**Background**

We make clamping and positioning units for body-welding fixtures and sell them through dealers to fixture builders. Those builders need a pneumatic pivot unit: an actuator that swings heavy tooling into the fixture, locks it there during welding, and swings it out again. Dealers stock one version, so the fitter must be able to choose the side of the air and signal connections on site.

**Goals**

- Swing 90°, with an open-and-close cycle of 7 to 8 s.
- At 6 bar and fully open, give 370 Nm toward closing and 290 Nm toward opening.
- Carry a tooling moment of 290 Nm at 6 bar, and a side moment of 200 Nm.
- Closed, stay locked without air against 2,500 Nm, with no play at the tool under the rated tooling moment.
- Take at least 1 s per swing if the air throttles are left fully open.
- Report both end positions electrically, and show the locked state to a person without power.

**Constraints**

- Air at 4 to 6 bar, G1/2. The cell's valves can trap the air during a stop; the unit need hold by itself only when closed.
- Signal: 10 to 30 V DC, M12 plug, A-coded.
- Tool face: four M16 on 120 x 80 mm, two 12 H7 holes 120 mm apart, key slot 30 x 5 mm. Closed, its middle lies 195 mm ahead of the pivot and 120 mm below it.
- Mounting pad: four M16 on 70 x 50 mm, two 12 H7 holes 70 mm apart; its middle lies 115 mm behind the pivot and 165 mm above it.
- Closed, at most 870 x 235 x 410 mm; at most 70 kg.
- Weld spatter and grinding dust, 10 to 40 °C.
- 300 units a year. This is a premium product: long life and replaceable wear parts matter more than the lowest price.

---

**Holding 2,500 Nm without air**

Two requirements pull apart. The unit must drive with 370 Nm, but hold nearly seven times that with the air gone. A rack and pinion with a 60 mm pitch radius would need 2,500 / 0.060 = 41.7 kN at the rack. At 6 bar that is a bore of about 300 mm, and it would still let go when vented. A separate locking bolt would hold, but it needs its own drive and clearance to enter, and clearance is play at the tool.

I choose a toggle. A cylinder pushes a fork along a straight track 80 mm above the pivot, and a link joins the fork to a 60 mm crank. Closed, the link stands almost square to the track and the fork pin is 2 mm past dead centre. An opening moment then pushes the fork further into lock. The cylinder only has to move the arm and press the link past dead centre.

The lever from piston to arm is shortest at 90° open, where it equals the crank, 60 mm. A 100 mm bore gives 4.6 kN there, or 275 Nm, which is too little. A 125 mm bore gives 7.24 kN closing and 6.61 kN opening, after taking off the rods. That makes 434 and 397 Nm before friction, against 370 and 290. The 90° take 139.5 mm of stroke.

**Where 41.7 kN goes**

The link force passes through two 25 mm pins. The link's lined bushes, 20 mm long, see 41.7 kN / (25 x 20) = 83 MPa at rest. At the fork pin two 44 mm rollers share the load, 20.9 kN each, on about 15 mm of contact. The line contact reaches about 1,500 MPa, which no aluminium will bear, so the rollers are hardened bearing steel on induction-hardened rails of 42CrMo4. Each rail spreads its load through a thick head into the housing.

That frees the housing to be aluminium. In steel, I estimate the whole unit at about 80 kg, over the limit. It is 7075, milled in two halves, because the finished toggle has to be laid in sideways. At 300 a year I see no case for casting tools. Four M10 screws and two dowels join the halves. The dowel holes are reamed through both halves together, so the halves stay a pair for life.

Two needle bearings, 50 mm inside and 70 mm apart between centres, carry the shaft. The 200 Nm side moment adds 200 / 0.070 = 2.9 kN to each, and bronze washers take the thrust.

The arm is two 38 mm steel side plates outside the housing, joined by a cross plate that carries the tool face. A key in each hub would have to pass 1,250 Nm at a radius of 22.5 mm. That is 55.6 kN on a side about 3.8 mm deep and 38 mm long, or 385 MPa, more than S355 yields at, and a key has backlash. Instead the shaft ends have hardened flats, 0.04 mm tight in the slots of drive rings made from 42CrMo4. Four 8 mm dowels tie each ring to its plate: 2,500 / (8 x 0.044) = 7.1 kN each, 141 MPa in shear. Each ring is reamed together with its plate, because all four dowels must share the load. The price is that ring and plate are also replaced as a pair.

**No play at the tool**

A toggle that is merely past dead centre still rattles by the sum of its clearances. So a heel on each side plate lands on a hardened stop pad before the link is straight, and the last of the stroke squeezes the link. With the heels landing 5.8 mm early, the squeeze at dead centre is 5.8² / (2 x 80) = 0.21 mm, and 0.185 mm remains when locked. I estimate the stiffness of shaft, pins and housing at 40 kN/mm, so about 7.4 kN stays in the link.

Heat works against this. Over the 126 mm from pivot to rail seat, aluminium outgrows steel by about 0.03 mm in 20 K. I estimate that the heels still stay down to about 370 Nm at 40 °C, against about 310 Nm from rated tooling and arm. The margin is thin and depends on setting. Shims under the pads, in steps of 0.05 mm, set the landing point and later take up wear.

**Taming the swing**

Throttles alone would meet the cycle time, but a fitter can leave them open with a heavy tool on the arm. I need damping that does not depend on them. A hydraulic damper beside the cylinder would add width and another link to the fork. I put it inside the 40 mm piston rod: a fixed piston on a 16 mm rod, anchored in the rear cover, runs in a 28 mm oil bore. The annulus is 415 mm², so 37 mm/s presses 15 cm³/s through a 0.55 mm orifice.

I estimate 1.5 kN closing and 2.6 kN opening at that speed. With the throttles open and the load helping, I estimate 12.6 kN, which is 12.6 kN / 415 mm² = 304 bar. Force rises with the square of speed, so the piston then runs at about 107 mm/s. A sprung reservoir in the front of the rod takes the oil that the damper rod displaces. Air cushions work over about the last 16 mm at the front and 20 mm at the rear.

**Cylinder, air and signals**

The cylinder is a tie-rod type: turned 6061 tube, black anodised, between milled 6061 caps. A steel adapter joins its 160 mm square to the 100 mm wide housing. Each cap has a port on top and one on the side, all plugged for delivery. Spare threads in the front cap let the cylinder go on in four positions.

Two inductive sensors lie under a steel guard. One reads a roller's rim when closed, the other a steel target on the fork when open. Both reach one M12 block, and no cable crosses a joint. The guards fit either side, so the plug can change sides. One roller also pushes a small pin out at the nose, which shows the lock without power.

**Building and servicing it**

Bearings, seals and rails go into the halves. The toggle is assembled, laid in one half, and closed in by the other. The adapter follows. The rod is filled with oil and bled before it enters the cylinder. The cylinder is then bolted on, and a 12 mm shoulder screw couples rod to fork through windows in the housing. Stops, guards and arm come last, then a run under load and the final choice of shims. Needle bearings, lined bushes, seals, sensors and the oil valve are bought.

**Check against the brief**

- Swing: met, 90°.
- Torque at 90° open: 434 and 397 Nm at a standstill, before friction, which may take 15% and 27%; to be tested.
- Cycle: 139.5 / 37 = 3.8 s a stroke, 7.5 s in all. Where the mounting puts the full load's moment at the open end, the load takes about 5.2 of the 6.6 kN, and opening slows to about 27 mm/s before friction, which closing must make up. With full load, to be tested.
- Tooling moment: 290 Nm plus the arm is 312 of 397 Nm, leaving friction 21%; to be tested. At 4 bar, 264 Nm can't open it: a lower load limit must be stated for it.
- Side moment: 2.9 kN a bearing; to be tested.
- Locked at 2,500 Nm: not shown. The bushes see 83 of 250 MPa, but I expect a small local set at the drive rings' rims beside two screws; thicker rings, then a proof test needed.
- No play under rated load: thin margin when warm, 370 to 310 Nm; to be tested. Thicker shims can raise it. Sideways, fitted thrust washers must still take out 0.3 mm of end float.
- Throttles open: about 1.3 s a swing by estimate; to be tested.
- End signals and visible lock: met, 1 mm before each end; the pin moves 4 mm.
- Choice of connection side: met, air and plug can go on either side.
- Interfaces: met in all sizes, but the sensors are listed at 24 V; the supplier must confirm 10 to 30 V.
- Size closed: met, 782 x 210 x 370 of 870 x 235 x 410 mm.
- Mass: met, about 62 of 70 kg.
- Spatter and dust: guards and shaft seals are in place; life to be tested.
- 10 to 40 °C: the damper adds (1.5 + 2.6) kN x 139.5 mm = 572 J a cycle, which must still go into the heel sum.
- Wear parts: rails, pads, bushes, bearings and seals can be replaced; their life must be worked out.
- Cost: not costed.

One danger remains. Anywhere but closed, only air holds the arm, and if vented there it sinks. For service it must be locked shut or propped first.

Against a burst hose, two pilot-operated check valves with hand vents, not in the model yet, will lie in the box, and the fitter screws one into each cap's working port. To stay within the size, they may stand at most 50 mm off a cap's side or 55 mm off its top. The instructions ask for a cell valve that vents both hoses at a stop, because air trapped in them would hold the check valves open. Where a cell traps the air instead, the arm still stays up at a stop, but not if a hose then bursts. That stays open: the buyer must say whether its cells can vent both hoses; if not, the unit needs a rod brake.

The prop is a pair of M10 screws, parked on the housing's sides. While air holds the arm fully open, they change places with two grub screws further forward. Their heads then stand 1 mm from the side plates' edges, where the lever about the pivot is 70 mm. Load and air can press there with 312 + 434 = 746 Nm, or 10.7 kN. If one screw takes it all, that is 184 MPa in shear. The plates press about 5.5 mm off the housing, so 10.7 x 5.5 = 59 Nm also tips the head. The screws must therefore be tightened until their heads sit hard on the housing. The arm can't open further, because the piston lies on the rear cap. Between the two ends the screws don't reach, so there the arm must be slung before it is vented. The cylinder comes off only with the arm locked shut.

design.py (build123d, millimetres) builds the pieces and their assembly, and ends with product, the parts list, where each made piece names the folder of its shop programs. Its other words: bodies: what moves as one, the first standing still; joins: how the copies of a body hold; joints: a tree, each at 0 in the pose drawn; holds_by: the pair that keeps a setting, or hand, or load; stops: copies that meet at the end of a range; loops: pins that close a linkage; couples: gears, screws, belts and cables; followers: pushed along until they touch; springs: their two ends; cables: drawn only; order: each copy with the way it comes from, and how far; show: about six seconds of the product at work; stands: false if it is held, hung or bolted down; mounted: what a wall, door or bench holds; yearly: how many are made in a year; spec: the ratings, loads, sizes and flows of such a product; drives: what moves each axis; tools: tool points with their payload; tolerances: datums, sizes and fits that matter, by piece. Part 1 of 3:

FILE: design.py
"""Pneumatic toggle pivot unit: 125 mm bore, 90 degrees, locking, horizontal arm, drawn closed.

Pieces of the head are drawn in side view: X along the cylinder from the pivot, Y toward the
mounting pad, Z across. Pieces of the cylinder are drawn along Z, with Y toward the pad.
Turned profiles are lists of (diameter, z)."""

import math
from typing import NamedTuple

from build123d import *


# ---------------------------------------------------------------- holes and grooves

PITCH = {3: 0.5, 4: 0.7, 5: 0.8, 6: 1, 8: 1.25, 10: 1.5, 12: 1.75, 16: 2}  # ISO 261 coarse
TAP_DRILL = {4: 3.3, 5: 4.2, 6: 5, 8: 6.8, 10: 8.5, 12: 10.2, 16: 14}
G_HALF, G_HALF_PITCH = 20.955, 1.814  # ISO 228 G1/2
G_3_8, G_3_8_PITCH = 16.662, 1.337  # ISO 228 G3/8
DRILL_POINT = 140
LEAD = 0.5  # lead-in chamfer of holes and small pieces
BIG_LEAD = 1


class Drilled(NamedTuple):
    """A hole from its mouth inward: counterbore or lead-in, the finished size d, then what is left of the drill."""
    d: float
    depth: float
    drill: float
    drilled: float
    through: bool = False
    pitch: float = 0
    lead: float = 0
    head: float = 0
    head_depth: float = 0
    point: float = DRILL_POINT


class Groove(NamedTuple):
    root: float
    z: float
    width: float


def plain(d, depth, through=True, **more):
    return Drilled(d, depth, d, depth, through, **more)


def reamed(d, depth, through=False):
    return Drilled(d, depth, d - 0.3, depth if through else depth + 1.5, through, lead=LEAD)


def pin_seat(d, depth, through=False):
    """Reamed under size, so that an m6 pin presses in by 0.015 to 0.035."""
    return reamed(d, depth, through)._replace(d=d - 0.02)


def tapped(d, depth, through=False, pitch=None, drill=None, drilled=None, lead=LEAD, **more):
    pitch = pitch or PITCH[d]
    drilled = drilled or (depth if through else depth + math.ceil(2.5 * pitch))
    return Drilled(d, depth, drill or TAP_DRILL[d], drilled, through, pitch, lead, **more)


def half_section(points):
    """The face on Plane.XZ inside (diameter, z) points."""
    corners = [(d / 2, 0, z) for d, z in points]
    return Face(Wire.make_polygon([p for p, q in zip(corners, corners[1:] + corners[:1]) if math.dist(p, q) > 1e-6]))


def turned(outside, bore=None):
    """The half section between an outside profile and a bore, both listed with z rising."""
    bore = bore or [(0, outside[0][1]), (0, outside[-1][1])]
    return half_section([*outside, *reversed(bore)])


def groove_section(groove, mouth):
    """The section of a groove from its root out past the diameter that it is cut into."""
    past = mouth + math.copysign(1, mouth - groove.root)
    end = groove.z + groove.width
    return half_section([(groove.root, groove.z), (past, groove.z), (past, end), (groove.root, end)])


def relief_section(groove):
    """The section of an outside groove with a full radius at its root, for hardened pieces."""
    centre, middle = groove.root / 2 + groove.width / 2, groove.z + groove.width / 2
    with BuildSketch(Plane.XZ) as relief:
        SlotCenterPoint((centre + groove.width, middle), (centre, middle), groove.width)
    return relief.sketch


def round_bar(d, start, end, lead=LEAD):
    return [(d - 2 * lead, start), (d, start + lead), (d, end - lead), (d - 2 * lead, end)]


def round_bore(d, start, end, lead=LEAD):
    return [(d + 2 * lead, start), (d, start + lead), (d, end - lead), (d + 2 * lead, end)]


def rounded(corners):
    """A face on Plane.XY through (x, y, corner radius)."""
    face = Face(Wire.make_polygon([(x, y, 0) for x, y, _ in corners]))
    for x, y, radius in corners:
        if radius:
            face = face.fillet_2d(radius, [face.vertices().sort_by_distance((x, y, 0))[0]])
    return face if face.normal_at().Z > 0 else -face


def polar(radius, degrees):
    return radius * math.cos(math.radians(degrees)), radius * math.sin(math.radians(degrees))


class Drilling(BasePartObject):
    """Cuts a Drilled hole at each location, along its -Z."""

    def __init__(self, hole):
        if hole.head:
            mouth = [(hole.head, 2), (hole.head, -hole.head_depth), (hole.d, -hole.head_depth)]
        else:
            mouth = [(hole.d + 2 * hole.lead, 0), (hole.d, -hole.lead)]
        cone = 0 if hole.through else hole.drill / 2 / math.tan(math.radians(hole.point / 2))
        end = [(hole.d, -hole.depth), (hole.drill, -hole.depth)] if hole.drilled > hole.depth else []
        last = hole.drill if end else hole.d
        section = half_section([(0, mouth[0][1]), *mouth, *end, (last, -hole.drilled), (0, -hole.drilled - cone)])
        super().__init__(Solid.revolve(section, 360, Axis.Z), mode=Mode.SUBTRACT)


def facing(point, normal):
    """A location at a point of a face that looks along normal."""
    return Plane(origin=point, z_dir=normal).location


UP, DOWN, BACK, BELLY, AFT, FORE = (0, 0, 1), (0, 0, -1), (0, 1, 0), (0, -1, 0), (1, 0, 0), (-1, 0, 0)
ON_BASE = (Align.CENTER, Align.CENTER, Align.MIN)
UNDER_TOP = (Align.CENTER, Align.CENTER, Align.MAX)

# ---------------------------------------------------------------- toggle

ROD_Y = 80  # the rod line above the pivot
CRANK = 60
OVER_CENTRE = 2  # the fork pin stands this far past dead centre when locked
# The link is longer than its room when locked: the nip takes up the play of pins and journals, and clamps the heels harder than the
# rated load pulls them off, also when the aluminium housing is warm. They land 5.8 mm of stroke before dead centre
LINK_NIP = 0.25
PIN_GIVE = LINK_NIP / 4  # locked, the link presses each of its pins this far off its axis
LINK = math.hypot(ROD_Y, OVER_CENTRE) + LINK_NIP
FORK_X = -CRANK - OVER_CENTRE
OPENING, SPRING_OVER = 90, 0.03  # the heels spring this much while the link passes dead centre, and the stroke opens no more past 90
PIN_D = 25
PIN_FIT = 0.03  # off the pins: f7

# ---------------------------------------------------------------- housing

HALF_WIDTH = 50
NOSE_X, BASE_X = -122, 205
NOSE_R, CHIN_R, BELLY_Y = 55, 35, -60
BELLY_X = (25, 60)  # the underside rises between these
LAND_Y, PAD_Y = 175, 165
LOW_LAND_Y, LOW_PAD_Y = -35, -25
PAD_X = (70, 160)
RAMP_X, RAMP_R = (50, 54), 10.5
BACK_SLOPE, BACK_Y = 8, 151  # the back's height over the dead centre
EDGE = 2
LAND_EDGE = 1
# Mounting pad: four M16 on 70 x 50 and two 12 H7
PAD_MIDDLE, PAD_PITCH, PAD_Z = 115, 50, 35
PAD_THREAD, PAD_DOWEL = tapped(16, 25), reamed(12, 20)


def back_y(x):
    return BACK_Y + (x + CRANK) * math.tan(math.radians(BACK_SLOPE))


HOUSING_OUTLINE = [(BASE_X, LOW_LAND_Y, 0), (BASE_X, LAND_Y, 0), (RAMP_X[1], LAND_Y, 0), (RAMP_X[0], back_y(RAMP_X[0]), RAMP_R),
                   (NOSE_X, back_y(NOSE_X), NOSE_R), (NOSE_X, BELLY_Y, CHIN_R), (BELLY_X[0], BELLY_Y, 30), (BELLY_X[1], LOW_LAND_Y, RAMP_R)]
CAVITY_Z, TRACK_Z = 24.5, 40.5  # floors of the toggle's room and of the roller track
TUNNEL = 25  # half height of the rod's way through the base
CAVITY_X, CAVITY_HALF, CAVITY_R = (-102, 146), 48, 10.5  # round the track
WELL_X, WELL_Y, WELL_R, EYE_ROOM_Y = 48, -46, 20, -28  # round the crank
CAVITY_OUTLINE = [(BASE_X + 15, ROD_Y - TUNNEL, 0), (BASE_X + 15, ROD_Y + TUNNEL, 0), (CAVITY_X[1], ROD_Y + TUNNEL, 0),
                  (CAVITY_X[1], ROD_Y + CAVITY_HALF, CAVITY_R), (CAVITY_X[0], ROD_Y + CAVITY_HALF, CAVITY_R), (CAVITY_X[0], 20, CAVITY_R),
                  (-90, EYE_ROOM_Y, 12), (-CRANK, EYE_ROOM_Y, 0), (-35, WELL_Y, WELL_R), (22, WELL_Y, WELL_R), (WELL_X, -20, WELL_R),
                  (WELL_X, ROD_Y - CAVITY_HALF, 0), (CAVITY_X[1], ROD_Y - CAVITY_HALF, CAVITY_R), (CAVITY_X[1], ROD_Y - TUNNEL, 0)]
BEARING_D, BEARING_OD, BEARING_L, BEARING_Z = 50, 58, 20, 25  # HK5020
BEARING_SEAT = BEARING_OD - 0.04  # R6, as a drawn cup wants in light metal
SHAFT_SEAL_L, SHAFT_SEAL_Z = 4, 45.5
CROSS_SCREWS = [(60.5, 159), (-8, 146), (191, -17), (-100, -40)]
CROSS_SCREW_L = 60
CROSS_CLEAR = plain(11, HALF_WIDTH, head=17, head_depth=12)
CROSS_THREAD = tapped(10, 25)
HOUSING_DOWELS = [(180, 160), (-78, -46)]
NEAR_DOWEL, FAR_DOWEL = reamed(10, HALF_WIDTH, through=True), pin_seat(10, HALF_WIDTH, through=True)
DOWEL_10_L, DOWEL_8_L = 40, 24

# Rails: hardened, with a head under the dead centre and a lug for the guard's ear screw
ROLLER_D, ROLLER_PLAY = 44, 0.06
ROLLER_Z = 32.5  # the plane of the rails, their screws and the checking pin
TRACK_X = (-88, 128)
TRACK_W, TRACK_Y = ROLLER_D + ROLLER_PLAY, ROD_Y - ROLLER_PLAY / 2  # the rollers touch the upper rails, which take the lock; the play lies below
PIN_WAY_X, PIN_WAY_W = 152, 26  # the rod pin's head and nut run on past the track
RAIL_X, RAIL_HEAD_X = (-100, 142), -38
RAIL_T, RAIL_HEAD_T, RAIL_LUG, RAIL_R = 12, 24, 16, 5.5
RAIL_W = TRACK_Z - CAVITY_Z
RAIL_PLAY, RAIL_EASE = 0.04, 0.2  # round the rail but for its seats, which lie on the pocket's wall; and more for what hardening moves
RAIL_THREAD, LUG_THREAD = tapped(6, 14), tapped(4, RAIL_W, through=True, lead=0.3)
BACK_SCREW_L = 30
BACK_CLEAR = plain(6.6, BACK_Y - ROD_Y - ROLLER_D / 2 - RAIL_HEAD_T, head=11, head_depth=7)
BELLY_SCREW_L = 60  # holds a lower rail as a back screw holds an upper one
BELLY_CLEAR = plain(7, TRACK_Y - TRACK_W / 2 - RAIL_HEAD_T - BELLY_Y, head=11, head_depth=46)

# Guards: either fits either side, turned about the rod line, so the switch can change sides. Places are those of the near side.
GUARD_T, GUARD_PLAY = 3, 0.35
GUARD_Z = HALF_WIDTH - GUARD_T
GUARD_FOOT, GUARD_WAIST, GUARD_STRIP = 41, 30, 16  # half widths
GUARD_STEP_X, EAR_X, EAR_Y, EAR_R = 146, 46, 40, 6.5
GUARD_SCREWS = [(153, ROD_Y - 34), (198, ROD_Y + 34), (-112, ROD_Y)]
EAR_SCREWS = [(EAR_X, ROD_Y + EAR_Y), (EAR_X, ROD_Y - EAR_Y)]
GUARD_SINK = plain(4.5, GUARD_T, lead=2.25)
GUARD_THREAD, EAR_CLEAR = tapped(4, 6.5, lead=0.3), plain(4.5, GUARD_Z - TRACK_Z)
ROD_PIN_X, ROD_PIN_D, ROD_PIN_L, ROD_PIN_PLAY = 0, 12, 40, 0.1  # an ISO 7379 shoulder screw: it slides in by hand
ROD_PIN_THREAD, ROD_PIN_STUD, ROD_PIN_NECK = 10, 16, 3
ROD_PIN_WINDOW = plain(25, GUARD_Z - TRACK_Z)  # passes a 16 mm socket for its nut


def on_side(places, side):
    """Places of the near side (+1), or where they fall on the far side (-1)."""
    return [(x, ROD_Y + side * (y - ROD_Y)) for x, y in places]


# Limit blocks and stop pads. The shims under the pads are chosen after running in, in steps of 0.05, until both heels land together
# and the link is nipped; wear is taken up the same way.
BLOCK_X, BLOCK_Y, BLOCK_L, BLOCK_H, BLOCK_EDGE = 100.5, 10, 33, 20, 4
ARM_OUT = 90  # the outer face of the side plates and the end of the blocks
TENON_L, TENON_H, TENON_R, TENON_DEPTH, TENON_PLAY = 30, 18, 6, 36, 0.04
POCKET_Y = BLOCK_Y + TENON_PLAY / 2  # the tenon lies on its pocket's lower wall
BLOCK_SCREW_Z, BLOCK_SCREW_L = 39, 30  # from the underside, across the tenon, so a block comes off with the housing shut
BLOCK_CLEAR = plain(9, BLOCK_Y - TENON_H / 2 - LOW_PAD_Y + 1, head=14, head_depth=11)
BLOCK_THREAD, PAD_SEAT = tapped(8, TENON_H, through=True), tapped(10, 15, drilled=17.5)
STOP_AF, STOP_T, STOP_STUD, STOP_STUD_L = 24, 7.5, 10, 12.5
SHIM_D, SHIM_T = 16, 0.5  # DIN 988
STOP_CORNERS = STOP_AF / math.cos(math.radians(30))
STOP_OUTSIDE = [(STOP_AF - 1, 0), (STOP_CORNERS, 1.5), (STOP_CORNERS, STOP_T), (STOP_STUD, STOP_T),
                (STOP_STUD, STOP_T + STOP_STUD_L - 1), (STOP_STUD - 2, STOP_T + STOP_STUD_L)]
STOP_RELIEF = Groove(7.4, STOP_T, 2.5)

# Prop: with the arm fully open, the parked screws change places with the plugs, and their heads stand 1 mm before the side plates' edges
PROP_AT, PROP_PARK = (-93.6, 12.8), (150, 2)
PROP_SCREW_L, PROP_PLUG_L = 16, 10
PROP_THREAD = tapped(10, 17)

# Checking pin
CHECK_D, CHECK_TRAVEL, CHECK_GAP = 4, 4, 2
CHECK_BORE = tapped(8, 13, drilled=28, point=180)
CHECK_WAY = plain(4.2, TRACK_X[0] - NOSE_X)
GUIDE_D, GUIDE_BASE, GUIDE_L, GUIDE_STUB, GUIDE_BLADE = 14, 3, 13, 11, 4
GUIDE_WINDOW_W, GUIDE_WINDOW_END = 5, 10
GUIDE_OUTSIDE = [(6, -GUIDE_STUB), (8, 1 - GUIDE_STUB), (8, 0), (GUIDE_D, 0), (GUIDE_D, GUIDE_L - 2), (GUIDE_D - 4, GUIDE_L)]
GUIDE_RELIEF = Groove(6.4, -2, 2)
GUIDE_BORE = plain(CHECK_D + 0.1, GUIDE_STUB + GUIDE_BASE + 1)
CHECK_FOOT_X = FORK_X - ROLLER_D / 2
CHECK_L = CHECK_FOOT_X - NOSE_X + GUIDE_WINDOW_END - CHECK_GAP
COLLAR_D, COLLAR_L = 6.4, 3
COLLAR_Z = CHECK_FOOT_X - NOSE_X - CHECK_BORE.drilled + CHECK_TRAVEL
CHECK_OUTSIDE = [(CHECK_D - 0.6, 0), (CHECK_D, 0.3), (CHECK_D, COLLAR_Z), (COLLAR_D, COLLAR_Z), (COLLAR_D, COLLAR_Z + COLLAR_L),
                 (CHECK_D, COLLAR_Z + COLLAR_L), (CHECK_D, CHECK_L - 0.3), (CHECK_D - 0.6, CHECK_L)]
SPRING_OD, SPRING_WIRE, SPRING_COILS, SPRING_FREE = 5.8, 0.5, 8, 19
SPRING_X = (CHECK_FOOT_X - COLLAR_Z - COLLAR_L, NOSE_X + GUIDE_STUB)
SPRING_L = SPRING_X[0] - SPRING_X[1]

# ---------------------------------------------------------------- crank shaft, link and fork

WASHER_T, WASHER_OD, WASHER_ID, END_FLOAT = 2, 74, 50.8, 0.3
WEB_Z = CAVITY_Z - WASHER_T - END_FLOAT / 2
HUB_R, CRANK_EYE_R = 42, 24
JOURNAL_D = BEARING_D - 0.01  # h6
ARM_IN = 52  # the inner face of the side plates
SEAT_D, SEAT_FIT = 45, 0.03
RING_T = 15
SHAFT_END = ARM_OUT + RING_T
TANG, TANG_TIGHT, TANG_L, ROOT_R = 28, 0.04, RING_T + 1, 1  # hardened, ground and tight in the drive ring, so the arm has no backlash
SHAFT_STUB = [(JOURNAL_D, WEB_Z), (JOURNAL_D, ARM_IN - 1.5), (JOURNAL_D - 1.2, ARM_IN), (SEAT_D - SEAT_FIT, ARM_IN),
              (SEAT_D - SEAT_FIT, SHAFT_END - BIG_LEAD), (SEAT_D - SEAT_FIT - 2 * BIG_LEAD, SHAFT_END)]
SHAFT_RELIEFS = [Groove(BEARING_D - 2.2, WEB_Z, 2), Groove(SEAT_D - 2.2, ARM_IN, 2)]
GREASE_THREAD = tapped(G_3_8, 13, pitch=G_3_8_PITCH, drill=15.25, lead=BIG_LEAD)
GREASE_WAY = plain(10, SHAFT_END)
LINK_W, LINK_EYE_R, LINK_WAIST, LINK_BLEND = 24, 21, 30, 12
SLOT_W = LINK_W + 0.2
CRANK_SLOT_X = -27
GREASE_OUTLET = plain(8, -CRANK_SLOT_X)
BUSH_OD, BUSH_OVER = 28, 0.05  # a wrapped bush is sold this much over its seat
LINK_BUSH_L, ROLLER_BUSH_L = 20, 15  # 83 and 56 MPa under 2500 N m, of the 250 that such bushes bear at rest
SET_SCREW_L = 8
CRANK_SET_Z = 17.3
CRANK_SET = tapped(5, CRANK_EYE_R - PIN_D / 2 + 1, through=True, lead=0)
CRANK_PIN_OUTSIDE = round_bar(PIN_D - PIN_FIT, -22, 22, BIG_LEAD)
FORK_R, FORK_Z, FORK_L, FORK_SLOT_X = 22, 23.5, 42, 24
FORK_SET_Z = 17.8
FORK_SET = tapped(5, FORK_R - PIN_D / 2 + 1, through=True, lead=0)
FORK_PIN_OUTSIDE = round_bar(PIN_D - PIN_FIT, -40, 40, BIG_LEAD)
SPIGOT_D, SPIGOT_FIT, SPIGOT_L, SPIGOT_LEAD = 30, 0.1, 38, 3
FORK_CROSS_HOLE = reamed(ROD_PIN_D + ROD_PIN_PLAY, SPIGOT_D, through=True)._replace(lead=0)  # the shoulder takes the push, the pin the pull
CLOCK_D, CLOCK_L, CLOCK_X, CLOCK_TOP = 6, 16, 7, 18.5  # a dowel in the spigot enters a notch of the rod and lines up their cross holes
CLOCK_SEAT = pin_seat(CLOCK_D, SPIGOT_D / 2 + CLOCK_L - CLOCK_TOP)
ROLLER_W, ROLLER_IN = 16, 24
ROLLER_OUTSIDE, ROLLER_INSIDE = round_bar(ROLLER_D, 0, ROLLER_W), round_bore(BUSH_OD, 0, ROLLER_W)
# A target on each side; between the rails they also keep the fork level while the rod is off
TARGET_X, TARGET_L, TARGET_H, TARGET_T, TARGET_PITCH = 33, 14, ROLLER_D - 1, 16.5, 28
TARGET_CLEAR, TARGET_THREAD = plain(4.5, TARGET_T, head=8, head_depth=5), tapped(4, 10.5, lead=0.3)

# ---------------------------------------------------------------- arm

TOOL_X, TOOL_Y = -195, -120  # the middle of the tool face
PLATE_T, PLATE_H, PLATE_EDGE = 25, 150, 1
KEY_W, KEY_DEPTH = 30, 5
# Tool face: four M16 on 120 x 80, two 12 H7, key slot 30 H7
TOOL_PITCH = (80, 120)
TOOL_THREAD, TOOL_DOWEL = tapped(16, PLATE_T, through=True), reamed(12, PLATE_T, through=True)
ARM_T = ARM_OUT - ARM_IN
ARM_MID = (ARM_OUT + ARM_IN) / 2
ARM_SCREW_Y = (-60, -29, 29, 60)
ARM_CLEAR, ARM_THREAD = plain(11, PLATE_T, head=18, head_depth=11), tapped(10, 19)
PLATE_DOWEL, ARM_DOWEL = reamed(10, PLATE_T - KEY_DEPTH, through=True), pin_seat(10, 23)
ARM_R, ARM_SLOPE, ARM_BLEND = 54.5, 40, 30
ARM_END_X = TOOL_X + PLATE_T
WINDOW_W, WINDOW_SPAN = 30, (85, 160)
HEEL_X, HEEL_Y, HEEL_TOE, HEEL_LOW, HEEL_BLEND = 120, BLOCK_Y - BLOCK_H / 2 - SHIM_T - STOP_T, -22, -47, 10.5
HEEL_LAND_X, HEEL_RELIEF, HEEL_EDGE = 80, 2, 5  # the stop pad bears on a raised land
RING_D, RING_CIRCLE, RING_SLOT_L, RING_NOTCH = 102, 44, 62, 7
RING_OUTSIDE = round_bar(RING_D, 0, RING_T)
RING_SCREWS = [polar(RING_CIRCLE, 45 + 90 * k) for k in range(4)]
RING_DOWELS = [polar(RING_CIRCLE, 90 * k) for k in range(4)]
RING_CLEAR, RING_DOWEL = plain(9, RING_T, head=14, head_depth=8.5), reamed(8, RING_T, through=True)
RING_DOWEL_L, RING_DOWEL_SUNK = 30, 3
HUB_THREAD, HUB_DOWEL = tapped(8, ARM_T, through=True), pin_seat(8, ARM_T, through=True)
PIVOT_HEIGHT = PLATE_H / 2 - TOOL_Y

# ---------------------------------------------------------------- cylinder

BORE, TUBE_OD, TUBE_L = 125, 135, 231
CAP, CAP_T, CAP_EDGE, CAP_SPIGOT, CAP_BORE = 160, 51, 5, 17, 54
ADAPTER_T, ADAPTER_FLOOR, ADAPTER_POCKET, ADAPTER_POCKET_R = 25, 8, 20, 9
FRONT_X = BASE_X + ADAPTER_T
TUBE_X = FRONT_X + CAP_T
REAR_X = TUBE_X + TUBE_L + CAP_T
TIE, TIE_D = 70, 12
CORNERS = [(sx * TIE, sy * TIE) for sx in (1, -1) for sy in (1, -1)]
SIDE_SCREWS = [(TIE, 24), (-TIE, -24)]
CAP_THREADS = CORNERS + SIDE_SCREWS + [(-y, x) for x, y in SIDE_SCREWS]  # the spare pair lets the cylinder go on in four positions
CAP_CLEAR, CAP_THREAD, TIE_THREAD, TIE_CLEAR = plain(11, ADAPTER_FLOOR), tapped(10, 22, drilled=25), tapped(12, 20, drilled=23), plain(13, CAP_T)
BASE_SCREW_Z, BASE_SCREW_Y, BASE_DOWEL_Z, BASE_DOWEL_Y = 30, 55, 35, 22
BASE_CLEAR, BASE_THREAD = plain(13.5, ADAPTER_T, head=20, head_depth=13), tapped(12, 26)
ADAPTER_DOWEL, BASE_DOWEL = reamed(8, ADAPTER_T, through=True), pin_seat(8, 13)
TUBE_OUTSIDE = round_bar(TUBE_OD, 0, TUBE_L, 0.3)
TUBE_INSIDE = [(BORE + 2, 0), (BORE, 3), (BORE, TUBE_L - 3), (BORE + 2, TUBE_L)]
CAP_TOP = CAP_T + CAP_SPIGOT
CAP_NOSE = [(BORE - 0.1, CAP_T), (BORE - 0.1, CAP_TOP - 1.5), (BORE - 3, CAP_TOP)]
CAP_DISH_D, CAP_DISH_Z = 116, CAP_TOP - 1  # the piston lands on a rim, so the air reaches its whole face
CAP_INSIDE = [(CAP_BORE + 1.5, 0), (CAP_BORE, 2), (CAP_BORE, CAP_DISH_Z - LEAD), (CAP_BORE + 2 * LEAD, CAP_DISH_Z),
              (CAP_DISH_D - 2, CAP_DISH_Z), (CAP_DISH_D, CAP_TOP)]
CAP_GROOVE, CUSHION_GROOVE = Groove(119.4, CAP_T + 6, 4.4), Groove(60, CAP_T + 5, 7.4)
FRONT_PORT_Z, REAR_PORT_Z = 34, 27
PORT = tapped(G_HALF, 17, pitch=G_HALF_PITCH, drill=19, drilled=56)  # ISO 228 G1/2
# Cushion bypass: from the cylinder's room past a needle into the cap's bore
BYPASS_R, BYPASS_D = 53, 4
NEEDLE_THREAD, NEEDLE_BORE, NEEDLE_SEAT = tapped(10, 13.5, pitch=1, drill=9, drilled=15.5), reamed(8, 32)._replace(lead=0), plain(5, 55)
NEEDLE_LEAD_ANGLE, NEEDLE_LEAD_R = 20, 1  # ISO 3601-2 lead-in for the needle's O-ring, rounded into the reamed bore
NEEDLE_LEAD_END = NEEDLE_THREAD.drilled + (NEEDLE_THREAD.drill - NEEDLE_BORE.d) / 2 / math.tan(math.radians(NEEDLE_LEAD_ANGLE))
NEEDLE_SUNK, NEEDLE_THREADED, NEEDLE_SLOT, NEEDLE_SLOT_DEPTH = 1, 10.7, 1.2, 2
NEEDLE_OUTSIDE = [(3, -36), (6, -28), (6, -22), (7.35, -22), (7.95, -21.2), (7.95, -NEEDLE_THREADED), (8.6, -NEEDLE_THREADED),
                  (10, 0.7 - NEEDLE_THREADED), (10, -0.5), (9, 0)]
NEEDLE_GROOVE = Groove(5.6, -20, 2)  # its ring stays past the lead-in as the needle is opened
TIE_X, TIE_L, TIE_THREADED = TUBE_X - 18, 312, 22
TIE_OUTSIDE = round_bar(TIE_D, 0, TIE_L, BIG_LEAD)
COVER_D, COVER_T, COVER_SPIGOT = 140, 12, 12
COVER_SCREWS = [polar(55, 45 + 90 * k) for k in range(4)]
COVER_CLEAR, COVER_THREAD = plain(6.6, COVER_T, head=11, head_depth=6.5), tapped(6, 17)
COVER_OUTSIDE = [(CAP_BORE - 2, -COVER_SPIGOT), (CAP_BORE - 0.05, 1.5 - COVER_SPIGOT), (CAP_BORE - 0.05, 0), (COVER_D - 1, 0), (COVER_D, LEAD),
                 (COVER_D, COVER_T - BIG_LEAD), (COVER_D - 2 * BIG_LEAD, COVER_T)]
COVER_GROOVE = Groove(50, -8, 3.3)

# Piston rod and what it carries
ROD_D, ROD_SEAT, ROD_FIT, ROD_THREAD, ROD_THREAD_PITCH, ROD_CORE = 40, 36, 0.04, 35, 1.5, 33.4
ROD_X, ROD_L, ROD_THREADED = FORK_X + FORK_L, 389, 36
ROD_NOSE_D, ROD_NOSE_L = 38, 47  # its holes and notch pass the rod seals without touching them
PISTON_X, PISTON_L, PISTON_D, PISTON_THREADED = TUBE_X + CAP_SPIGOT, 57.5, BORE - 0.6, 21
STROKE = TUBE_L - 2 * CAP_SPIGOT - PISTON_L
CUSHION_D, CUSHION_L = 50, 25
ROD_SHOULDER = PISTON_X - CUSHION_L - ROD_X
ROD_NECK = ROD_L - ROD_THREADED - 2.5
ROD_OUTSIDE = [(ROD_NOSE_D - 1, 0), (ROD_NOSE_D, LEAD), (ROD_NOSE_D, ROD_NOSE_L), (ROD_D, ROD_NOSE_L + 3), (ROD_D, ROD_SHOULDER), (ROD_SEAT - ROD_FIT, ROD_SHOULDER),
               (ROD_SEAT - ROD_FIT, ROD_NECK - 0.8), (ROD_THREAD, ROD_NECK), (ROD_THREAD, ROD_L - 1.2), (ROD_THREAD - 2.4, ROD_L)]
# A bulkhead parts the reservoir in front from the working bore behind. Both are honed, have a lead-in of 15 degrees and no cross hole.
OIL_BORE, OIL_DRILL, ROD_SOCKET = 28, 27.7, 48
BULKHEAD_Z, BULKHEAD_T = 185.5, 12
OIL_Z = BULKHEAD_Z + BULKHEAD_T
HONED = [(ROD_SOCKET, BULKHEAD_Z - 1), (ROD_L - 6 * OIL_BORE, ROD_L)]  # beyond, they stay as drilled
RESERVOIR_BORE = [(SPIGOT_D + 2, 0), (SPIGOT_D, SPIGOT_LEAD), (SPIGOT_D, ROD_SOCKET), (OIL_BORE, ROD_SOCKET + 4), (OIL_BORE, HONED[0][1]),
                  (OIL_DRILL, HONED[0][1]), (OIL_DRILL, BULKHEAD_Z)]
WORKING_BORE = [(OIL_DRILL, OIL_Z), (OIL_DRILL, HONED[1][0]), (OIL_BORE, HONED[1][0]), (OIL_BORE, ROD_L - 2.5), (OIL_BORE + 1.3, ROD_L)]
VALVE_THREAD = tapped(G_3_8, BULKHEAD_T, through=True, pitch=G_3_8_PITCH, drill=15.25, lead=0)  # ISO 228 G3/8
CLIP_GROOVE, CLIP_T = Groove(31.4, 43, 1.3), 1.2  # DIN 472, 30 x 1.2
VENT_Z, VENT = SPIGOT_L + 2.5, plain(3, (ROD_NOSE_D - SPIGOT_D) / 2 + 1)  # lets the reservoir spring's room breathe into the housing
ROD_CROSS_HOLE = reamed(FORK_CROSS_HOLE.d, ROD_NOSE_D, through=True)._replace(lead=1.5)
NOTCH_W, NOTCH_L, NOTCH_LEAD, NOTCH_FLOOR = CLOCK_D + 0.2, CLOCK_X + CLOCK_D / 2 + 0.5, 1.5, 13
PISTON_OUTSIDE = round_bar(PISTON_D, 0, PISTON_L, BIG_LEAD)
PISTON_INSIDE = [(ROD_SEAT + 2, 0), (ROD_SEAT, 1), (ROD_SEAT, PISTON_L - PISTON_THREADED), (ROD_THREAD, PISTON_L - PISTON_THREADED),
                 (ROD_THREAD, PISTON_L - LEAD), (ROD_THREAD + 2 * LEAD, PISTON_L)]
PISTON_SPANNER_HOLE, PISTON_SPANNER_HOLES = plain(8, 8, through=False), [(40, 0), (-40, 0)]
CUP_ID, CUP_H, CUP_LAND = 110, 8, 6
CUP_GROOVES = [Groove(CUP_ID, z, CUP_H + 0.4) for z in (CUP_LAND, PISTON_L - CUP_LAND - CUP_H - 0.4)]
BAND_ID, BAND_W = 122, 15
BAND_GROOVE = Groove(BAND_ID, (PISTON_L - BAND_W - 0.3) / 2, BAND_W + 0.3)
PISTON_BORE_GROOVE = Groove(40, 10, 3.3)
SLEEVE_OUTSIDE = [(CUSHION_D - 3, 0), (CUSHION_D, 4), (CUSHION_D, CUSHION_L - LEAD), (CUSHION_D - 2 * LEAD, CUSHION_L)]
SLEEVE_INSIDE = round_bore(ROD_SEAT, 0, CUSHION_L, 0.3)
OIL_GLAND_D, OIL_GLAND_SPIGOT, OIL_GLAND_T = 32.5, 11, 15
NUT_X, NUT_L, NUT_HOLE = PISTON_X + PISTON_L + 0.5, 35, 17  # it stands off the piston, so that it clamps the oil gland
NUT_DEPTH = ROD_X + ROD_L + OIL_GLAND_T - NUT_X
NUT_RELIEF = Groove(ROD_THREAD + 0.6, 15, 4)
NUT_OUTSIDE = [(CUSHION_D - 2 * LEAD, 0), (CUSHION_D, LEAD), (CUSHION_D, NUT_L - 10), (CUSHION_D - 6, NUT_L)]
NUT_INSIDE = [(ROD_THREAD + 2 * LEAD, 0), (ROD_THREAD, LEAD), (ROD_THREAD, NUT_RELIEF.z), (ROD_CORE, NUT_RELIEF.z), (ROD_CORE, NUT_DEPTH),
              (NUT_HOLE, NUT_DEPTH), (NUT_HOLE, NUT_L)]
SPANNER_HOLE, SPANNER_HOLES = plain(5, 3.5, through=False), [(16, 0), (-16, 0)]
GLAND_FLANGE, GLAND_FLANGE_T, GLAND_NOSE, GLAND_SPIGOT = 66, 12, 11, 20
FLANGE_RECESS = GLAND_FLANGE_T + 0.2  # so that the cap seats on the adapter, not on the flange
ROD_BUSH_L = GLAND_NOSE + GLAND_FLANGE_T + GLAND_SPIGOT
ROD_BUSH_X = FRONT_X - GLAND_FLANGE_T - GLAND_NOSE
ROD_BUSH_OUTSIDE = [(CAP_BORE - 2.05, 0), (CAP_BORE - 0.05, 1), (CAP_BORE - 0.05, GLAND_NOSE), (GLAND_FLANGE, GLAND_NOSE), (GLAND_FLANGE, GLAND_NOSE + GLAND_FLANGE_T),
                    (CAP_BORE - 0.05, GLAND_NOSE + GLAND_FLANGE_T), (CAP_BORE - 0.05, ROD_BUSH_L - 1), (CAP_BORE - 2.05, ROD_BUSH_L)]
ROD_BUSH_INSIDE = round_bore(ROD_D + 0.06, 0, ROD_BUSH_L)
WIPER_GROOVE, ROD_SEAL_GROOVE, ROD_BUSH_GROOVE = Groove(48, 2.5, 4.2), Groove(50, GLAND_NOSE + 2, 7.4), Groove(50, ROD_BUSH_L - 10, 3.3)

# Oil damper: a fixed rod and orifice piston in the hollow piston rod, between a rigid bulkhead and a clamped gland, so it damps from the first move.
# Closing, oil is pressed from round the damper rod through the piston's orifice, and the reservoir makes up the rod's volume through the check valve.
# Opening, the valve shuts and that volume goes back through its finer orifice, whose 53 bar keep the oil behind the piston from cavitating.
# At 37 mm/s it takes 1.5 kN closing and 2.6 kN opening; with the throttles open and the rated load helping the air, 12.6 kN at 304 bar
DAMPER_D, DAMPER_L, DAMPER_PILOT, DAMPER_GRIP = 16, 20, 16.05, 16
OIL_GLAND_X = ROD_X + ROD_L - OIL_GLAND_SPIGOT
DAMPER_X = OIL_GLAND_X - 2 - DAMPER_L
DAMPER_OUTSIDE = [(OIL_BORE - 3, 0), (OIL_BORE - 2, LEAD), (OIL_BORE - 2, 5), (OIL_BORE - 0.08, 6),  # its nose runs past the honed bore
                  (OIL_BORE - 0.08, DAMPER_L - LEAD), (OIL_BORE - 1.08, DAMPER_L)]
DAMPER_HOLE = plain(10.5, DAMPER_L)
DAMPER_INSIDE = [(DAMPER_HOLE.d, 0), (DAMPER_HOLE.d, DAMPER_GRIP), (DAMPER_PILOT, DAMPER_GRIP), (DAMPER_PILOT, DAMPER_L - 0.3), (DAMPER_PILOT + 0.6, DAMPER_L)]
DAMPER_GROOVE, GLIDE_RING_ID, GLIDE_RING_W = Groove(23.1, 12, 2.2), 26.1, 2  # for a polyurethane glide ring on its O-ring
ORIFICE_R, ORIFICE = 9.6, plain(0.55, 4.5)
ORIFICE_WAY = plain(2, DAMPER_L - ORIFICE.depth, through=False)
# An M10 screw holds each end of the damper rod, steel on steel or iron: 25 kN of preload over a grip of 16, 290 MPa on the rod's end
DAMPER_THREAD, DAMPER_SCREW_L = tapped(10, 22, lead=0.3), 35
ANCHOR_X = REAR_X + COVER_T - DAMPER_GRIP
DAMPER_ROD_L = ANCHOR_X - DAMPER_X - DAMPER_GRIP
DAMPER_ROD_OUTSIDE = [(DAMPER_D - 1.1, 0), (DAMPER_D, 1.5), (DAMPER_D, DAMPER_ROD_L - 1.5), (DAMPER_D - 1.1, DAMPER_ROD_L)]  # lead-ins of 20 degrees
FLATS_AF, FLATS_L, FLATS_Z = 14, 10, DAMPER_ROD_L - 30  # hold the rod while its screws are tightened; no seal runs over them
COVER_INSIDE = [(DAMPER_PILOT + 2 * LEAD, -COVER_SPIGOT), (DAMPER_PILOT, LEAD - COVER_SPIGOT), (DAMPER_PILOT, COVER_T - DAMPER_GRIP),
                (DAMPER_HOLE.d, COVER_T - DAMPER_GRIP), (DAMPER_HOLE.d, COVER_T)]
ANCHOR_GROOVE = Groove(19.4, 2.5 - COVER_SPIGOT, 2.7)  # keeps the air from the screw
# Oil gland: an O-ring with a back-up ring outside; inside a step seal for the pressure (groove to ISO 7425-2), then an O-ring for the oil film and the air
OIL_GLAND_L = OIL_GLAND_SPIGOT + OIL_GLAND_T
OIL_GLAND_OUTSIDE = [(OIL_BORE - 1.04, 0), (OIL_BORE - 0.04, LEAD), (OIL_BORE - 0.04, OIL_GLAND_SPIGOT), (OIL_GLAND_D, OIL_GLAND_SPIGOT),
                     (OIL_GLAND_D, OIL_GLAND_L - LEAD), (OIL_GLAND_D - 2 * LEAD, OIL_GLAND_L)]
OIL_GLAND_INSIDE = round_bore(DAMPER_D + 0.08, 0, OIL_GLAND_L)
OIL_GLAND_GROOVE, BACK_UP_T = Groove(24.8, 3, 4.1), 1.4
STEP_GROOVE, STEP_RING_OD, STEP_RING_W = Groove(23.5, 14, 3.2), 19, 3
FILM_GROOVE = Groove(ANCHOR_GROOVE.root, 21, 2.7)
BONDED_T, VALVE_D, VALVE_HEAD, VALVE_L, VALVE_ORIFICE = 2.03, 24, 5, 12, 0.35
# Reservoir: a sprung piston at 0.8 to 1.4 bar. Closed and cold it holds 12 cm3 in reserve; open, it still has room for 75 K of warming.
RESERVE, RESERVOIR_L, RESERVOIR_HEAD, STEM_D = 20, 63, 16, 20
DISPLACED = STROKE * (DAMPER_D / OIL_BORE) ** 2
SEAT_Z, SEAT_T, SEAT_HOLE = CLIP_GROOVE.z + CLIP_T, 3, 17  # the spring's seat, an ISO 7089 M16 washer
STEM_Z, STEM_L = BULKHEAD_Z - RESERVE - RESERVOIR_L, RESERVOIR_L - RESERVOIR_HEAD
RESERVOIR_OUTSIDE = [(STEM_D - 2 * LEAD, 0), (STEM_D, LEAD), (STEM_D, STEM_L), (OIL_BORE - 1.1, STEM_L), (OIL_BORE - 0.1, STEM_L + LEAD),
                     (OIL_BORE - 0.1, RESERVOIR_L - 1.5), (OIL_BORE - 3.1, RESERVOIR_L)]
RESERVOIR_GROOVE = Groove(23.7, STEM_L + 6, 3.3)
STEM_AF, STEM_HEX_L = 18, 8  # a box spanner holds the piston by this hexagon while the fill plug is tightened
FILL_HOLE = tapped(8, 11, through=True, pitch=1, drill=7, drilled=RESERVOIR_L, lead=0.3)  # fills and bleeds, through the fork's socket
FILL_RING_T = 1
RESERVOIR_SPRING_OD, RESERVOIR_SPRING_WIRE, RESERVOIR_SPRING_COILS, RESERVOIR_SPRING_FREE = 26, 2, 15.5, 170
RESERVOIR_SPRING_L = STEM_Z + STEM_L - SEAT_Z - SEAT_T

# ---------------------------------------------------------------- proximity switch

SWITCH_L, SWITCH_W, SWITCH_H = 48, 20, 18
SWITCH_PLUG_X, SWITCH_SCREW_X = 165.5, 182
SWITCH_BOSS, SWITCH_BOSS_DEPTH = (12, 19), 6.5
SWITCH_THREAD = tapped(4, 11, lead=0.3)
SENSOR, SENSOR_MIDDLE, SENSOR_SCREW_X = (30, 10, 6), 10, 14  # its middle and its screw lie behind the sensing spot
SENSOR_Y, CHANNEL_W, CHANNEL_DEPTH = 8, 6, 4
# Closed is read from the roller's leading rim, 1 mm past dead centre, and open from the target's rear edge, 1 mm before the end.
# No other steel passes either spot. Each sensor slides 3 mm either way in its slot and is set on the finished unit
SENSOR_EARLY, SENSOR_SET = 1, 3
SENSORS = [(round(FORK_X + SENSOR_EARLY - math.sqrt((ROLLER_D / 2) ** 2 - SENSOR_Y ** 2), 1), ROD_Y + SENSOR_Y),
           (FORK_X + STROKE - SENSOR_EARLY + TARGET_X + TARGET_L / 2, ROD_Y - SENSOR_Y)]
SENSOR_SLOT_W, SENSOR_SINK = 3.4, 1.7
# The open sensor's short lead hangs in a bight, in a bay beside its channel, and enters the boss from the side: so it follows the setting
BIGHT, BIGHT_ENTRY, BAY_L, BAY_W = 12, 3, 32, 19
BOSS_FRONT_X, BAY_Y = SWITCH_PLUG_X - SWITCH_BOSS[0] / 2, ROD_Y - SENSOR_Y + (CHANNEL_W - BAY_W) / 2


# ================================================================ outlines

def rail_outline(ease=0):
    """The rail with its running face on y = 0; with ease, its pocket."""
    ends, lug, back = (RAIL_X[0] - ease, RAIL_X[1] + ease), (EAR_X - RAIL_LUG / 2 - ease, EAR_X + RAIL_LUG / 2 + ease), RAIL_T + ease
    corners = [(ends[0], 0), (ends[1], 0), (ends[1], back), (lug[1], back), (lug[1], RAIL_HEAD_T), (lug[0], RAIL_HEAD_T), (lug[0], back),
               (RAIL_HEAD_X + ease, back), (RAIL_HEAD_X + ease, RAIL_HEAD_T), (ends[0], RAIL_HEAD_T)]
    return rounded([(x, y, RAIL_R) for x, y in corners])

def track_outline():
    """The roller track with the pockets of its two rails."""
    with BuildSketch() as track:
        with Locations((0, TRACK_Y + TRACK_W / 2 - RAIL_PLAY)):
            add(rail_outline(RAIL_EASE))
        offset(amount=RAIL_PLAY)
        mirror(about=Plane.XZ.offset(-TRACK_Y))
        with Locations((sum(TRACK_X) / 2, TRACK_Y)):
            Rectangle(TRACK_X[1] - TRACK_X[0], ROLLER_D + 2)
        with Locations((TRACK_X[1], ROD_Y)):
            SlotOverall(2 * (PIN_WAY_X - TRACK_X[1]), PIN_WAY_W)
    return track.sketch


def guard_outline(play=0, overrun=0):
    """The guard; with play and overrun, its recess."""
    side = [(BASE_X + overrun, GUARD_FOOT + play, 0), (GUARD_STEP_X - play, GUARD_FOOT + play, 5 + play), (GUARD_STEP_X - play, GUARD_WAIST + play, 0),
            (EAR_X + EAR_R + play, GUARD_WAIST + play, 0), (EAR_X + EAR_R + play, EAR_Y + EAR_R + play, EAR_R - 0.5 + play),
            (EAR_X - EAR_R - play, EAR_Y + EAR_R + play, EAR_R - 0.5 + play), (EAR_X - EAR_R - play, GUARD_STRIP + play, 0), (NOSE_X - overrun, GUARD_STRIP + play, 0)]
    return rounded([(x, ROD_Y + y, r) for x, y, r in side] + [(x, ROD_Y - y, r) for x, y, r in reversed(side)])


def sensor_windows(side):
    with BuildSketch() as windows:
        with Locations(*[(x + SENSOR_MIDDLE, y) for x, y in on_side(SENSORS, side)]):
            RectangleRounded(SENSOR[0] + 2 * SENSOR_SET + 4, SENSOR[1] + 0.4, 3)
    return windows.sketch


def sensor_slots():
    with BuildSketch() as slots:
        with Locations(*[(x + SENSOR_SCREW_X, y) for x, y in SENSORS]):
            SlotCenterToCenter(2 * SENSOR_SET, SENSOR_SLOT_W)
    return slots.sketch


def lead_channels(side):
    """From each sensor to the pocket under the switch block."""
    with BuildSketch() as channels:
        for x, y in on_side(SENSORS, side):
            with Locations(((x + SWITCH_PLUG_X) / 2, y)):
                SlotCenterToCenter(SWITCH_PLUG_X - x, CHANNEL_W)
        with Locations((SWITCH_PLUG_X, ROD_Y)):
            RectangleRounded(SWITCH_BOSS[0] + 8, 2 * SENSOR_Y + CHANNEL_W, 3)
        with Locations(*on_side([(BOSS_FRONT_X, BAY_Y)], side)):
            RectangleRounded(BAY_L, BAY_W, 3)
    return channels.sketch


def tenon_outline(play=0):
    with BuildSketch() as tenon:
        RectangleRounded(TENON_L - play, TENON_H - play, TENON_R - play / 2)
    return tenon.sketch


def block_outline():
    with BuildSketch() as block:
        Rectangle(BLOCK_L, BLOCK_H)
        chamfer(block.vertices(), BLOCK_EDGE)
    return block.sketch


def crank_outline():
    lean = 90 + math.degrees(math.asin((HUB_R - CRANK_EYE_R) / CRANK))
    (hx, hy), (ex, ey) = polar(HUB_R, lean), polar(CRANK_EYE_R, lean)
    with BuildSketch() as web:
        with BuildLine():
            ThreePointArc((hx, -hy), (HUB_R, 0), (hx, hy))
            Line((hx, hy), (ex - CRANK, ey))
            ThreePointArc((ex - CRANK, ey), (-CRANK - CRANK_EYE_R, 0), (ex - CRANK, -ey))
            Line((ex - CRANK, -ey), (hx, -hy))
        make_face()
    return web.sketch


def link_outline():
    with BuildSketch() as link:
        with Locations((0, 0), (LINK, 0)):
            Circle(LINK_EYE_R)
        with Locations((LINK / 2, 0)):
            Rectangle(LINK, LINK_WAIST)
        fillet(link.vertices().filter_by(lambda v: abs(abs(v.Y) - LINK_WAIST / 2) < 0.01), LINK_BLEND)
    return link.sketch


def fork_outline():
    with BuildSketch() as fork:
        Circle(FORK_R)
        Rectangle(FORK_L, 2 * FORK_R, align=(Align.MIN, Align.CENTER))
    return fork.sketch


def arm_outline():
    """A band that slopes from the hub down to the cross plate, with the heel behind the hub."""
    slope = math.radians(ARM_SLOPE)
    top, bottom = TOOL_Y + PLATE_H / 2, TOOL_Y - PLATE_H / 2
    upper, lower = ((y * math.cos(slope) - side * ARM_R) / math.sin(slope) for y, side in ((top, 1), (bottom, -1)))
    crotch, relief = (HEEL_LOW * math.cos(slope) + ARM_R) / math.sin(slope), HEEL_Y - HEEL_RELIEF
    with BuildSketch() as arm:
        add(rounded([(ARM_END_X, top, 0), (ARM_END_X, bottom, 0), (lower, bottom, 0), (crotch, HEEL_LOW, HEEL_BLEND), (HEEL_X + HEEL_LOW - HEEL_TOE, HEEL_LOW, 5),
                     (HEEL_X, HEEL_TOE, 0), (HEEL_X, HEEL_Y - HEEL_EDGE, 0), (HEEL_X - HEEL_EDGE, HEEL_Y, 0), (HEEL_LAND_X, HEEL_Y, 0),
                     (HEEL_LAND_X - 1.5 * HEEL_RELIEF, relief, HEEL_BLEND), (0, relief, 0), (*polar(ARM_R, 90 + ARM_SLOPE), 0), (upper, top, ARM_BLEND)]))
        Circle(ARM_R)
        fillet(arm.vertices().sort_by_distance((ARM_R, relief, 0))[0], HEEL_BLEND)
    return arm.sketch


def arm_window():
    with BuildSketch() as window:
        with Locations(polar(sum(WINDOW_SPAN) / 2, 180 + ARM_SLOPE)):
            SlotCenterToCenter(WINDOW_SPAN[1] - WINDOW_SPAN[0], WINDOW_W, rotation=ARM_SLOPE)
    return window.sketch


def ring_slot():
    with BuildSketch() as slot:
        SlotOverall(RING_SLOT_L, TANG)
    return slot.sketch


def rod_notch():
    """Seen from above, with y along the rod; its mouth is flared and runs out past the rod's end."""
    side = [(NOTCH_W / 2 + NOTCH_LEAD + CLOCK_D, -CLOCK_D, 0), (NOTCH_W / 2, NOTCH_LEAD, 0), (NOTCH_W / 2, NOTCH_L, CLOCK_D / 2)]
    return rounded(side + [(-x, y, r) for x, y, r in reversed(side)])


def stem_hexagon():
    with BuildSketch() as hexagon:
        RegularPolygon(STEM_AF / 2, 6, major_radius=False)
    return hexagon.sketch


def cap_outline():
    with BuildSketch() as square:
        Rectangle(CAP, CAP)
        chamfer(square.vertices(), CAP_EDGE)
    return square.sketch


def needle_way():
    """Half section of the way that the needle's O-ring takes, with y inward from the cap's side: the thread's core, the lead-in and the bore."""
    core, bore = NEEDLE_THREAD.drill / 2, NEEDLE_BORE.d / 2
    return rounded([(0, 0, 0), (core, 0, 0), (core, NEEDLE_THREAD.drilled, 0), (bore, NEEDLE_LEAD_END, NEEDLE_LEAD_R),
                    (bore, NEEDLE_BORE.depth, 0), (0, NEEDLE_BORE.depth, 0)])


def adapter_pockets():
    """Room for the heads of the six screws that hold the cylinder; each pocket is open to the edge."""
    with BuildSketch() as pockets:
        with Locations(*[(x + math.copysign(ADAPTER_POCKET / 2, x), y + math.copysign(ADAPTER_POCKET / 2, y)) for x, y in CORNERS]):
            RectangleRounded(2 * ADAPTER_POCKET, 2 * ADAPTER_POCKET, ADAPTER_POCKET_R)
        with Locations(*[(x + math.copysign(ADAPTER_POCKET / 2, x), y) for x, y in SIDE_SCREWS]):
            RectangleRounded(2 * ADAPTER_POCKET, ADAPTER_POCKET, ADAPTER_POCKET_R)
    return pockets.sketch


def mouth_edges(part, radius, *heights):
    """The circles of that radius about Z or a parallel axis, at those heights."""
    return part.edges().filter_by(GeomType.CIRCLE).filter_by(
        lambda e: abs(e.radius - radius) < 0.005 and any(abs(e.arc_center.Z - z) < 0.005 for z in heights))


# ================================================================ head

def housing_half(near):
    """Half of the housing, parting face on z = 0. The far half carries the screw heads, the near half their threads."""
    side = 1 if near else -1
    with BuildPart() as half:
        extrude(rounded(HOUSING_OUTLINE), HALF_WIDTH)
        chamfer(half.edges().group_by(Axis.Z)[-1].filter_by(lambda e: e.center().X < BASE_X - 1), EDGE)
        with Locations((sum(PAD_X) / 2, PAD_Y, 0)):  # mounting pad
            Box(PAD_X[1] - PAD_X[0], 20, HALF_WIDTH, align=(Align.CENTER, Align.MIN, Align.MIN), mode=Mode.SUBTRACT)
        with Locations((sum(PAD_X) / 2, LOW_PAD_Y, 0)):  # datum face opposite it
            Box(PAD_X[1] - PAD_X[0], 20, HALF_WIDTH, align=(Align.CENTER, Align.MAX, Align.MIN), mode=Mode.SUBTRACT)
        with BuildSketch():
            with Locations((PAD_X[1], LAND_Y)):
                RegularPolygon(LAND_EDGE, 4)
        extrude(amount=HALF_WIDTH, mode=Mode.SUBTRACT)
        # inside: the toggle's room, the roller track and the bearing seat
        extrude(rounded(CAVITY_OUTLINE), CAVITY_Z, mode=Mode.SUBTRACT)
        extrude(track_outline(), TRACK_Z, dir=UP, mode=Mode.SUBTRACT)
        revolve(turned(round_bore(BEARING_SEAT, CAVITY_Z, HALF_WIDTH)), Axis.Z, mode=Mode.SUBTRACT)
        with Locations(*[facing((x, y, 0), DOWN) for x, y in HOUSING_DOWELS]):
            Drilling(NEAR_DOWEL if near else FAR_DOWEL)
        with Locations(*[facing((x, y, 0), DOWN) if near else facing((x, y, HALF_WIDTH), UP) for x, y in CROSS_SCREWS]):
            Drilling(CROSS_THREAD if near else CROSS_CLEAR)
        # outside: the guard's recess with what it covers, and the limit block's pocket
        extrude(Pos(0, 0, GUARD_Z) * guard_outline(GUARD_PLAY, 10), GUARD_T, mode=Mode.SUBTRACT)
        extrude(Pos(0, 0, GUARD_Z) * lead_channels(side), -CHANNEL_DEPTH, mode=Mode.SUBTRACT)
        extrude(Pos(0, 0, GUARD_Z) * sensor_windows(side), TRACK_Z - GUARD_Z, mode=Mode.SUBTRACT)
        extrude(Pos(BLOCK_X, POCKET_Y, HALF_WIDTH) * tenon_outline(), -TENON_DEPTH - 0.5, mode=Mode.SUBTRACT)
        for hole, places in ((GUARD_THREAD, on_side(GUARD_SCREWS, side)), (EAR_CLEAR, EAR_SCREWS),
                             (ROD_PIN_WINDOW, [(ROD_PIN_X, ROD_Y)]), (SWITCH_THREAD, [(SWITCH_SCREW_X, ROD_Y)])):
            with Locations(*[(x, y, GUARD_Z) for x, y in places]):
                Drilling(hole)
        with Locations(*[(x, y, HALF_WIDTH) for x, y in (PROP_AT, PROP_PARK)]):
            Drilling(PROP_THREAD)
        # back, belly, base and nose
        with Locations(*[facing((PAD_MIDDLE + s * PAD_PITCH / 2, PAD_Y, PAD_Z), BACK) for s in (1, -1)]):
            Drilling(PAD_THREAD)
        with Locations(facing((PAD_MIDDLE, PAD_Y, PAD_Z), BACK)):
            Drilling(PAD_DOWEL)
        with Locations(facing((-CRANK, BACK_Y, ROLLER_Z), BACK)):
            Drilling(BACK_CLEAR)
        with Locations(facing((-CRANK, BELLY_Y, ROLLER_Z), BELLY)):
            Drilling(BELLY_CLEAR)
        with Locations(facing((BLOCK_X, LOW_PAD_Y, BLOCK_SCREW_Z), BELLY)):
            Drilling(BLOCK_CLEAR)
        with Locations(*[facing((BASE_X, ROD_Y + s * BASE_SCREW_Y, BASE_SCREW_Z), AFT) for s in (1, -1)]):
            Drilling(BASE_THREAD)
        with Locations(facing((BASE_X, ROD_Y + BASE_DOWEL_Y, BASE_DOWEL_Z), AFT)):
            Drilling(BASE_DOWEL)
        with Locations(facing((NOSE_X, ROD_Y, ROLLER_Z), FORE)):
            Drilling(CHECK_BORE)
            Drilling(CHECK_WAY)
        if not near:
            mirror(about=Plane.XY, mode=Mode.REPLACE)
    return half.part


def make_near_housing():
    return housing_half(near=True)


def make_far_housing():
    return housing_half(near=False)


def make_rail():
    with BuildPart() as rail:
        extrude(rail_outline(), RAIL_W / 2, both=True)
        with Locations(facing((-CRANK, RAIL_HEAD_T, 0), BACK)):
            Drilling(RAIL_THREAD)
        with Locations((EAR_X, EAR_Y - TRACK_W / 2, RAIL_W / 2)):
            Drilling(LUG_THREAD)
    return rail.part


def make_blank_guard():
    with BuildPart() as guard:
        extrude(guard_outline(), GUARD_T)
        with Locations(*[(x, y, GUARD_T) for x, y in GUARD_SCREWS + EAR_SCREWS]):
            Drilling(GUARD_SINK)
    return guard.part


def switch_window():
    with BuildSketch() as window:
        with Locations((SWITCH_PLUG_X, ROD_Y)):
            RectangleRounded(SWITCH_BOSS[0] + 0.8, SWITCH_BOSS[1] + 0.8, 1.5)
    return window.sketch


def make_switch_guard():
    with BuildPart() as guard:
        add(make_blank_guard())
        extrude(switch_window(), GUARD_T, mode=Mode.SUBTRACT)
        with Locations((SWITCH_SCREW_X, ROD_Y, GUARD_T)):
            Hole(GUARD_SINK.d / 2)
        extrude(sensor_slots(), GUARD_T, mode=Mode.SUBTRACT)
        chamfer(guard.edges(Select.LAST).group_by(Axis.Z)[-1], SENSOR_SINK)
    return guard.part


def make_limit_block():
    """Its shoulder lies on z = 0, the tenon below."""
    with BuildPart() as block:
        extrude(block_outline(), ARM_OUT - HALF_WIDTH)
        extrude(tenon_outline(TENON_PLAY), -TENON_DEPTH)
        chamfer(block.edges().group_by(Axis.Z)[0] + block.edges().group_by(Axis.Z)[-1], LEAD)
        with Locations(facing((0, -TENON_H / 2, BLOCK_SCREW_Z - HALF_WIDTH), BELLY)):
            Drilling(BLOCK_THREAD)
        with Locations(facing((0, -BLOCK_H / 2, ARM_MID - HALF_WIDTH), BELLY)):
            Drilling(PAD_SEAT)
    return block.part


def make_stop_pad():
    """Its hardened face lies on z = 0."""
    with BuildPart() as pad:
        revolve(turned(STOP_OUTSIDE), Axis.Z)
        revolve(relief_section(STOP_RELIEF), Axis.Z, mode=Mode.SUBTRACT)
        with BuildSketch():
            RegularPolygon(STOP_AF / 2, 6, major_radius=False)
        extrude(amount=STOP_T + STOP_STUD_L, mode=Mode.INTERSECT)
    return pad.part


def make_pin_guide():
    """Screws into the nose; its bridge guards the checking pin and shows the gap."""
    with BuildPart() as guide:
        revolve(turned(GUIDE_OUTSIDE), Axis.Z)
        revolve(groove_section(GUIDE_RELIEF, 8), Axis.Z, mode=Mode.SUBTRACT)
        with Locations(*[(0, s * (GUIDE_BLADE + GUIDE_D) / 2, GUIDE_BASE) for s in (1, -1)]):
            Box(GUIDE_D + 2, GUIDE_D, GUIDE_L, align=ON_BASE, mode=Mode.SUBTRACT)
        with BuildSketch(Plane.XZ):
            with Locations((0, (GUIDE_BASE + GUIDE_WINDOW_END) / 2)):
                RectangleRounded(GUIDE_WINDOW_W, GUIDE_WINDOW_END - GUIDE_BASE, 1)
        extrude(amount=GUIDE_BLADE, both=True, mode=Mode.SUBTRACT)
        with Locations(facing((0, 0, -GUIDE_STUB), DOWN)):
            Drilling(GUIDE_BORE)
    return guide.part


def turned_piece(outside, bore=None, grooves=()):
    """A piece that is only turned; grooves are (groove, the diameter it is cut into)."""
    with BuildPart() as piece:
        revolve(turned(outside, bore), Axis.Z)
        for groove, mouth in grooves:
            revolve(groove_section(groove, mouth), Axis.Z, mode=Mode.SUBTRACT)
    return piece.part


def make_checking_pin():
    return turned_piece(CHECK_OUTSIDE)


def ring(outer, inner, length):
    with BuildPart() as tube:
        with BuildSketch():
            Circle(outer / 2)
            Circle(inner / 2, mode=Mode.SUBTRACT)
        extrude(amount=length)
    return tube.part


def make_pin_spring():
    return ring(SPRING_OD, SPRING_OD - 2 * SPRING_WIRE, SPRING_L)
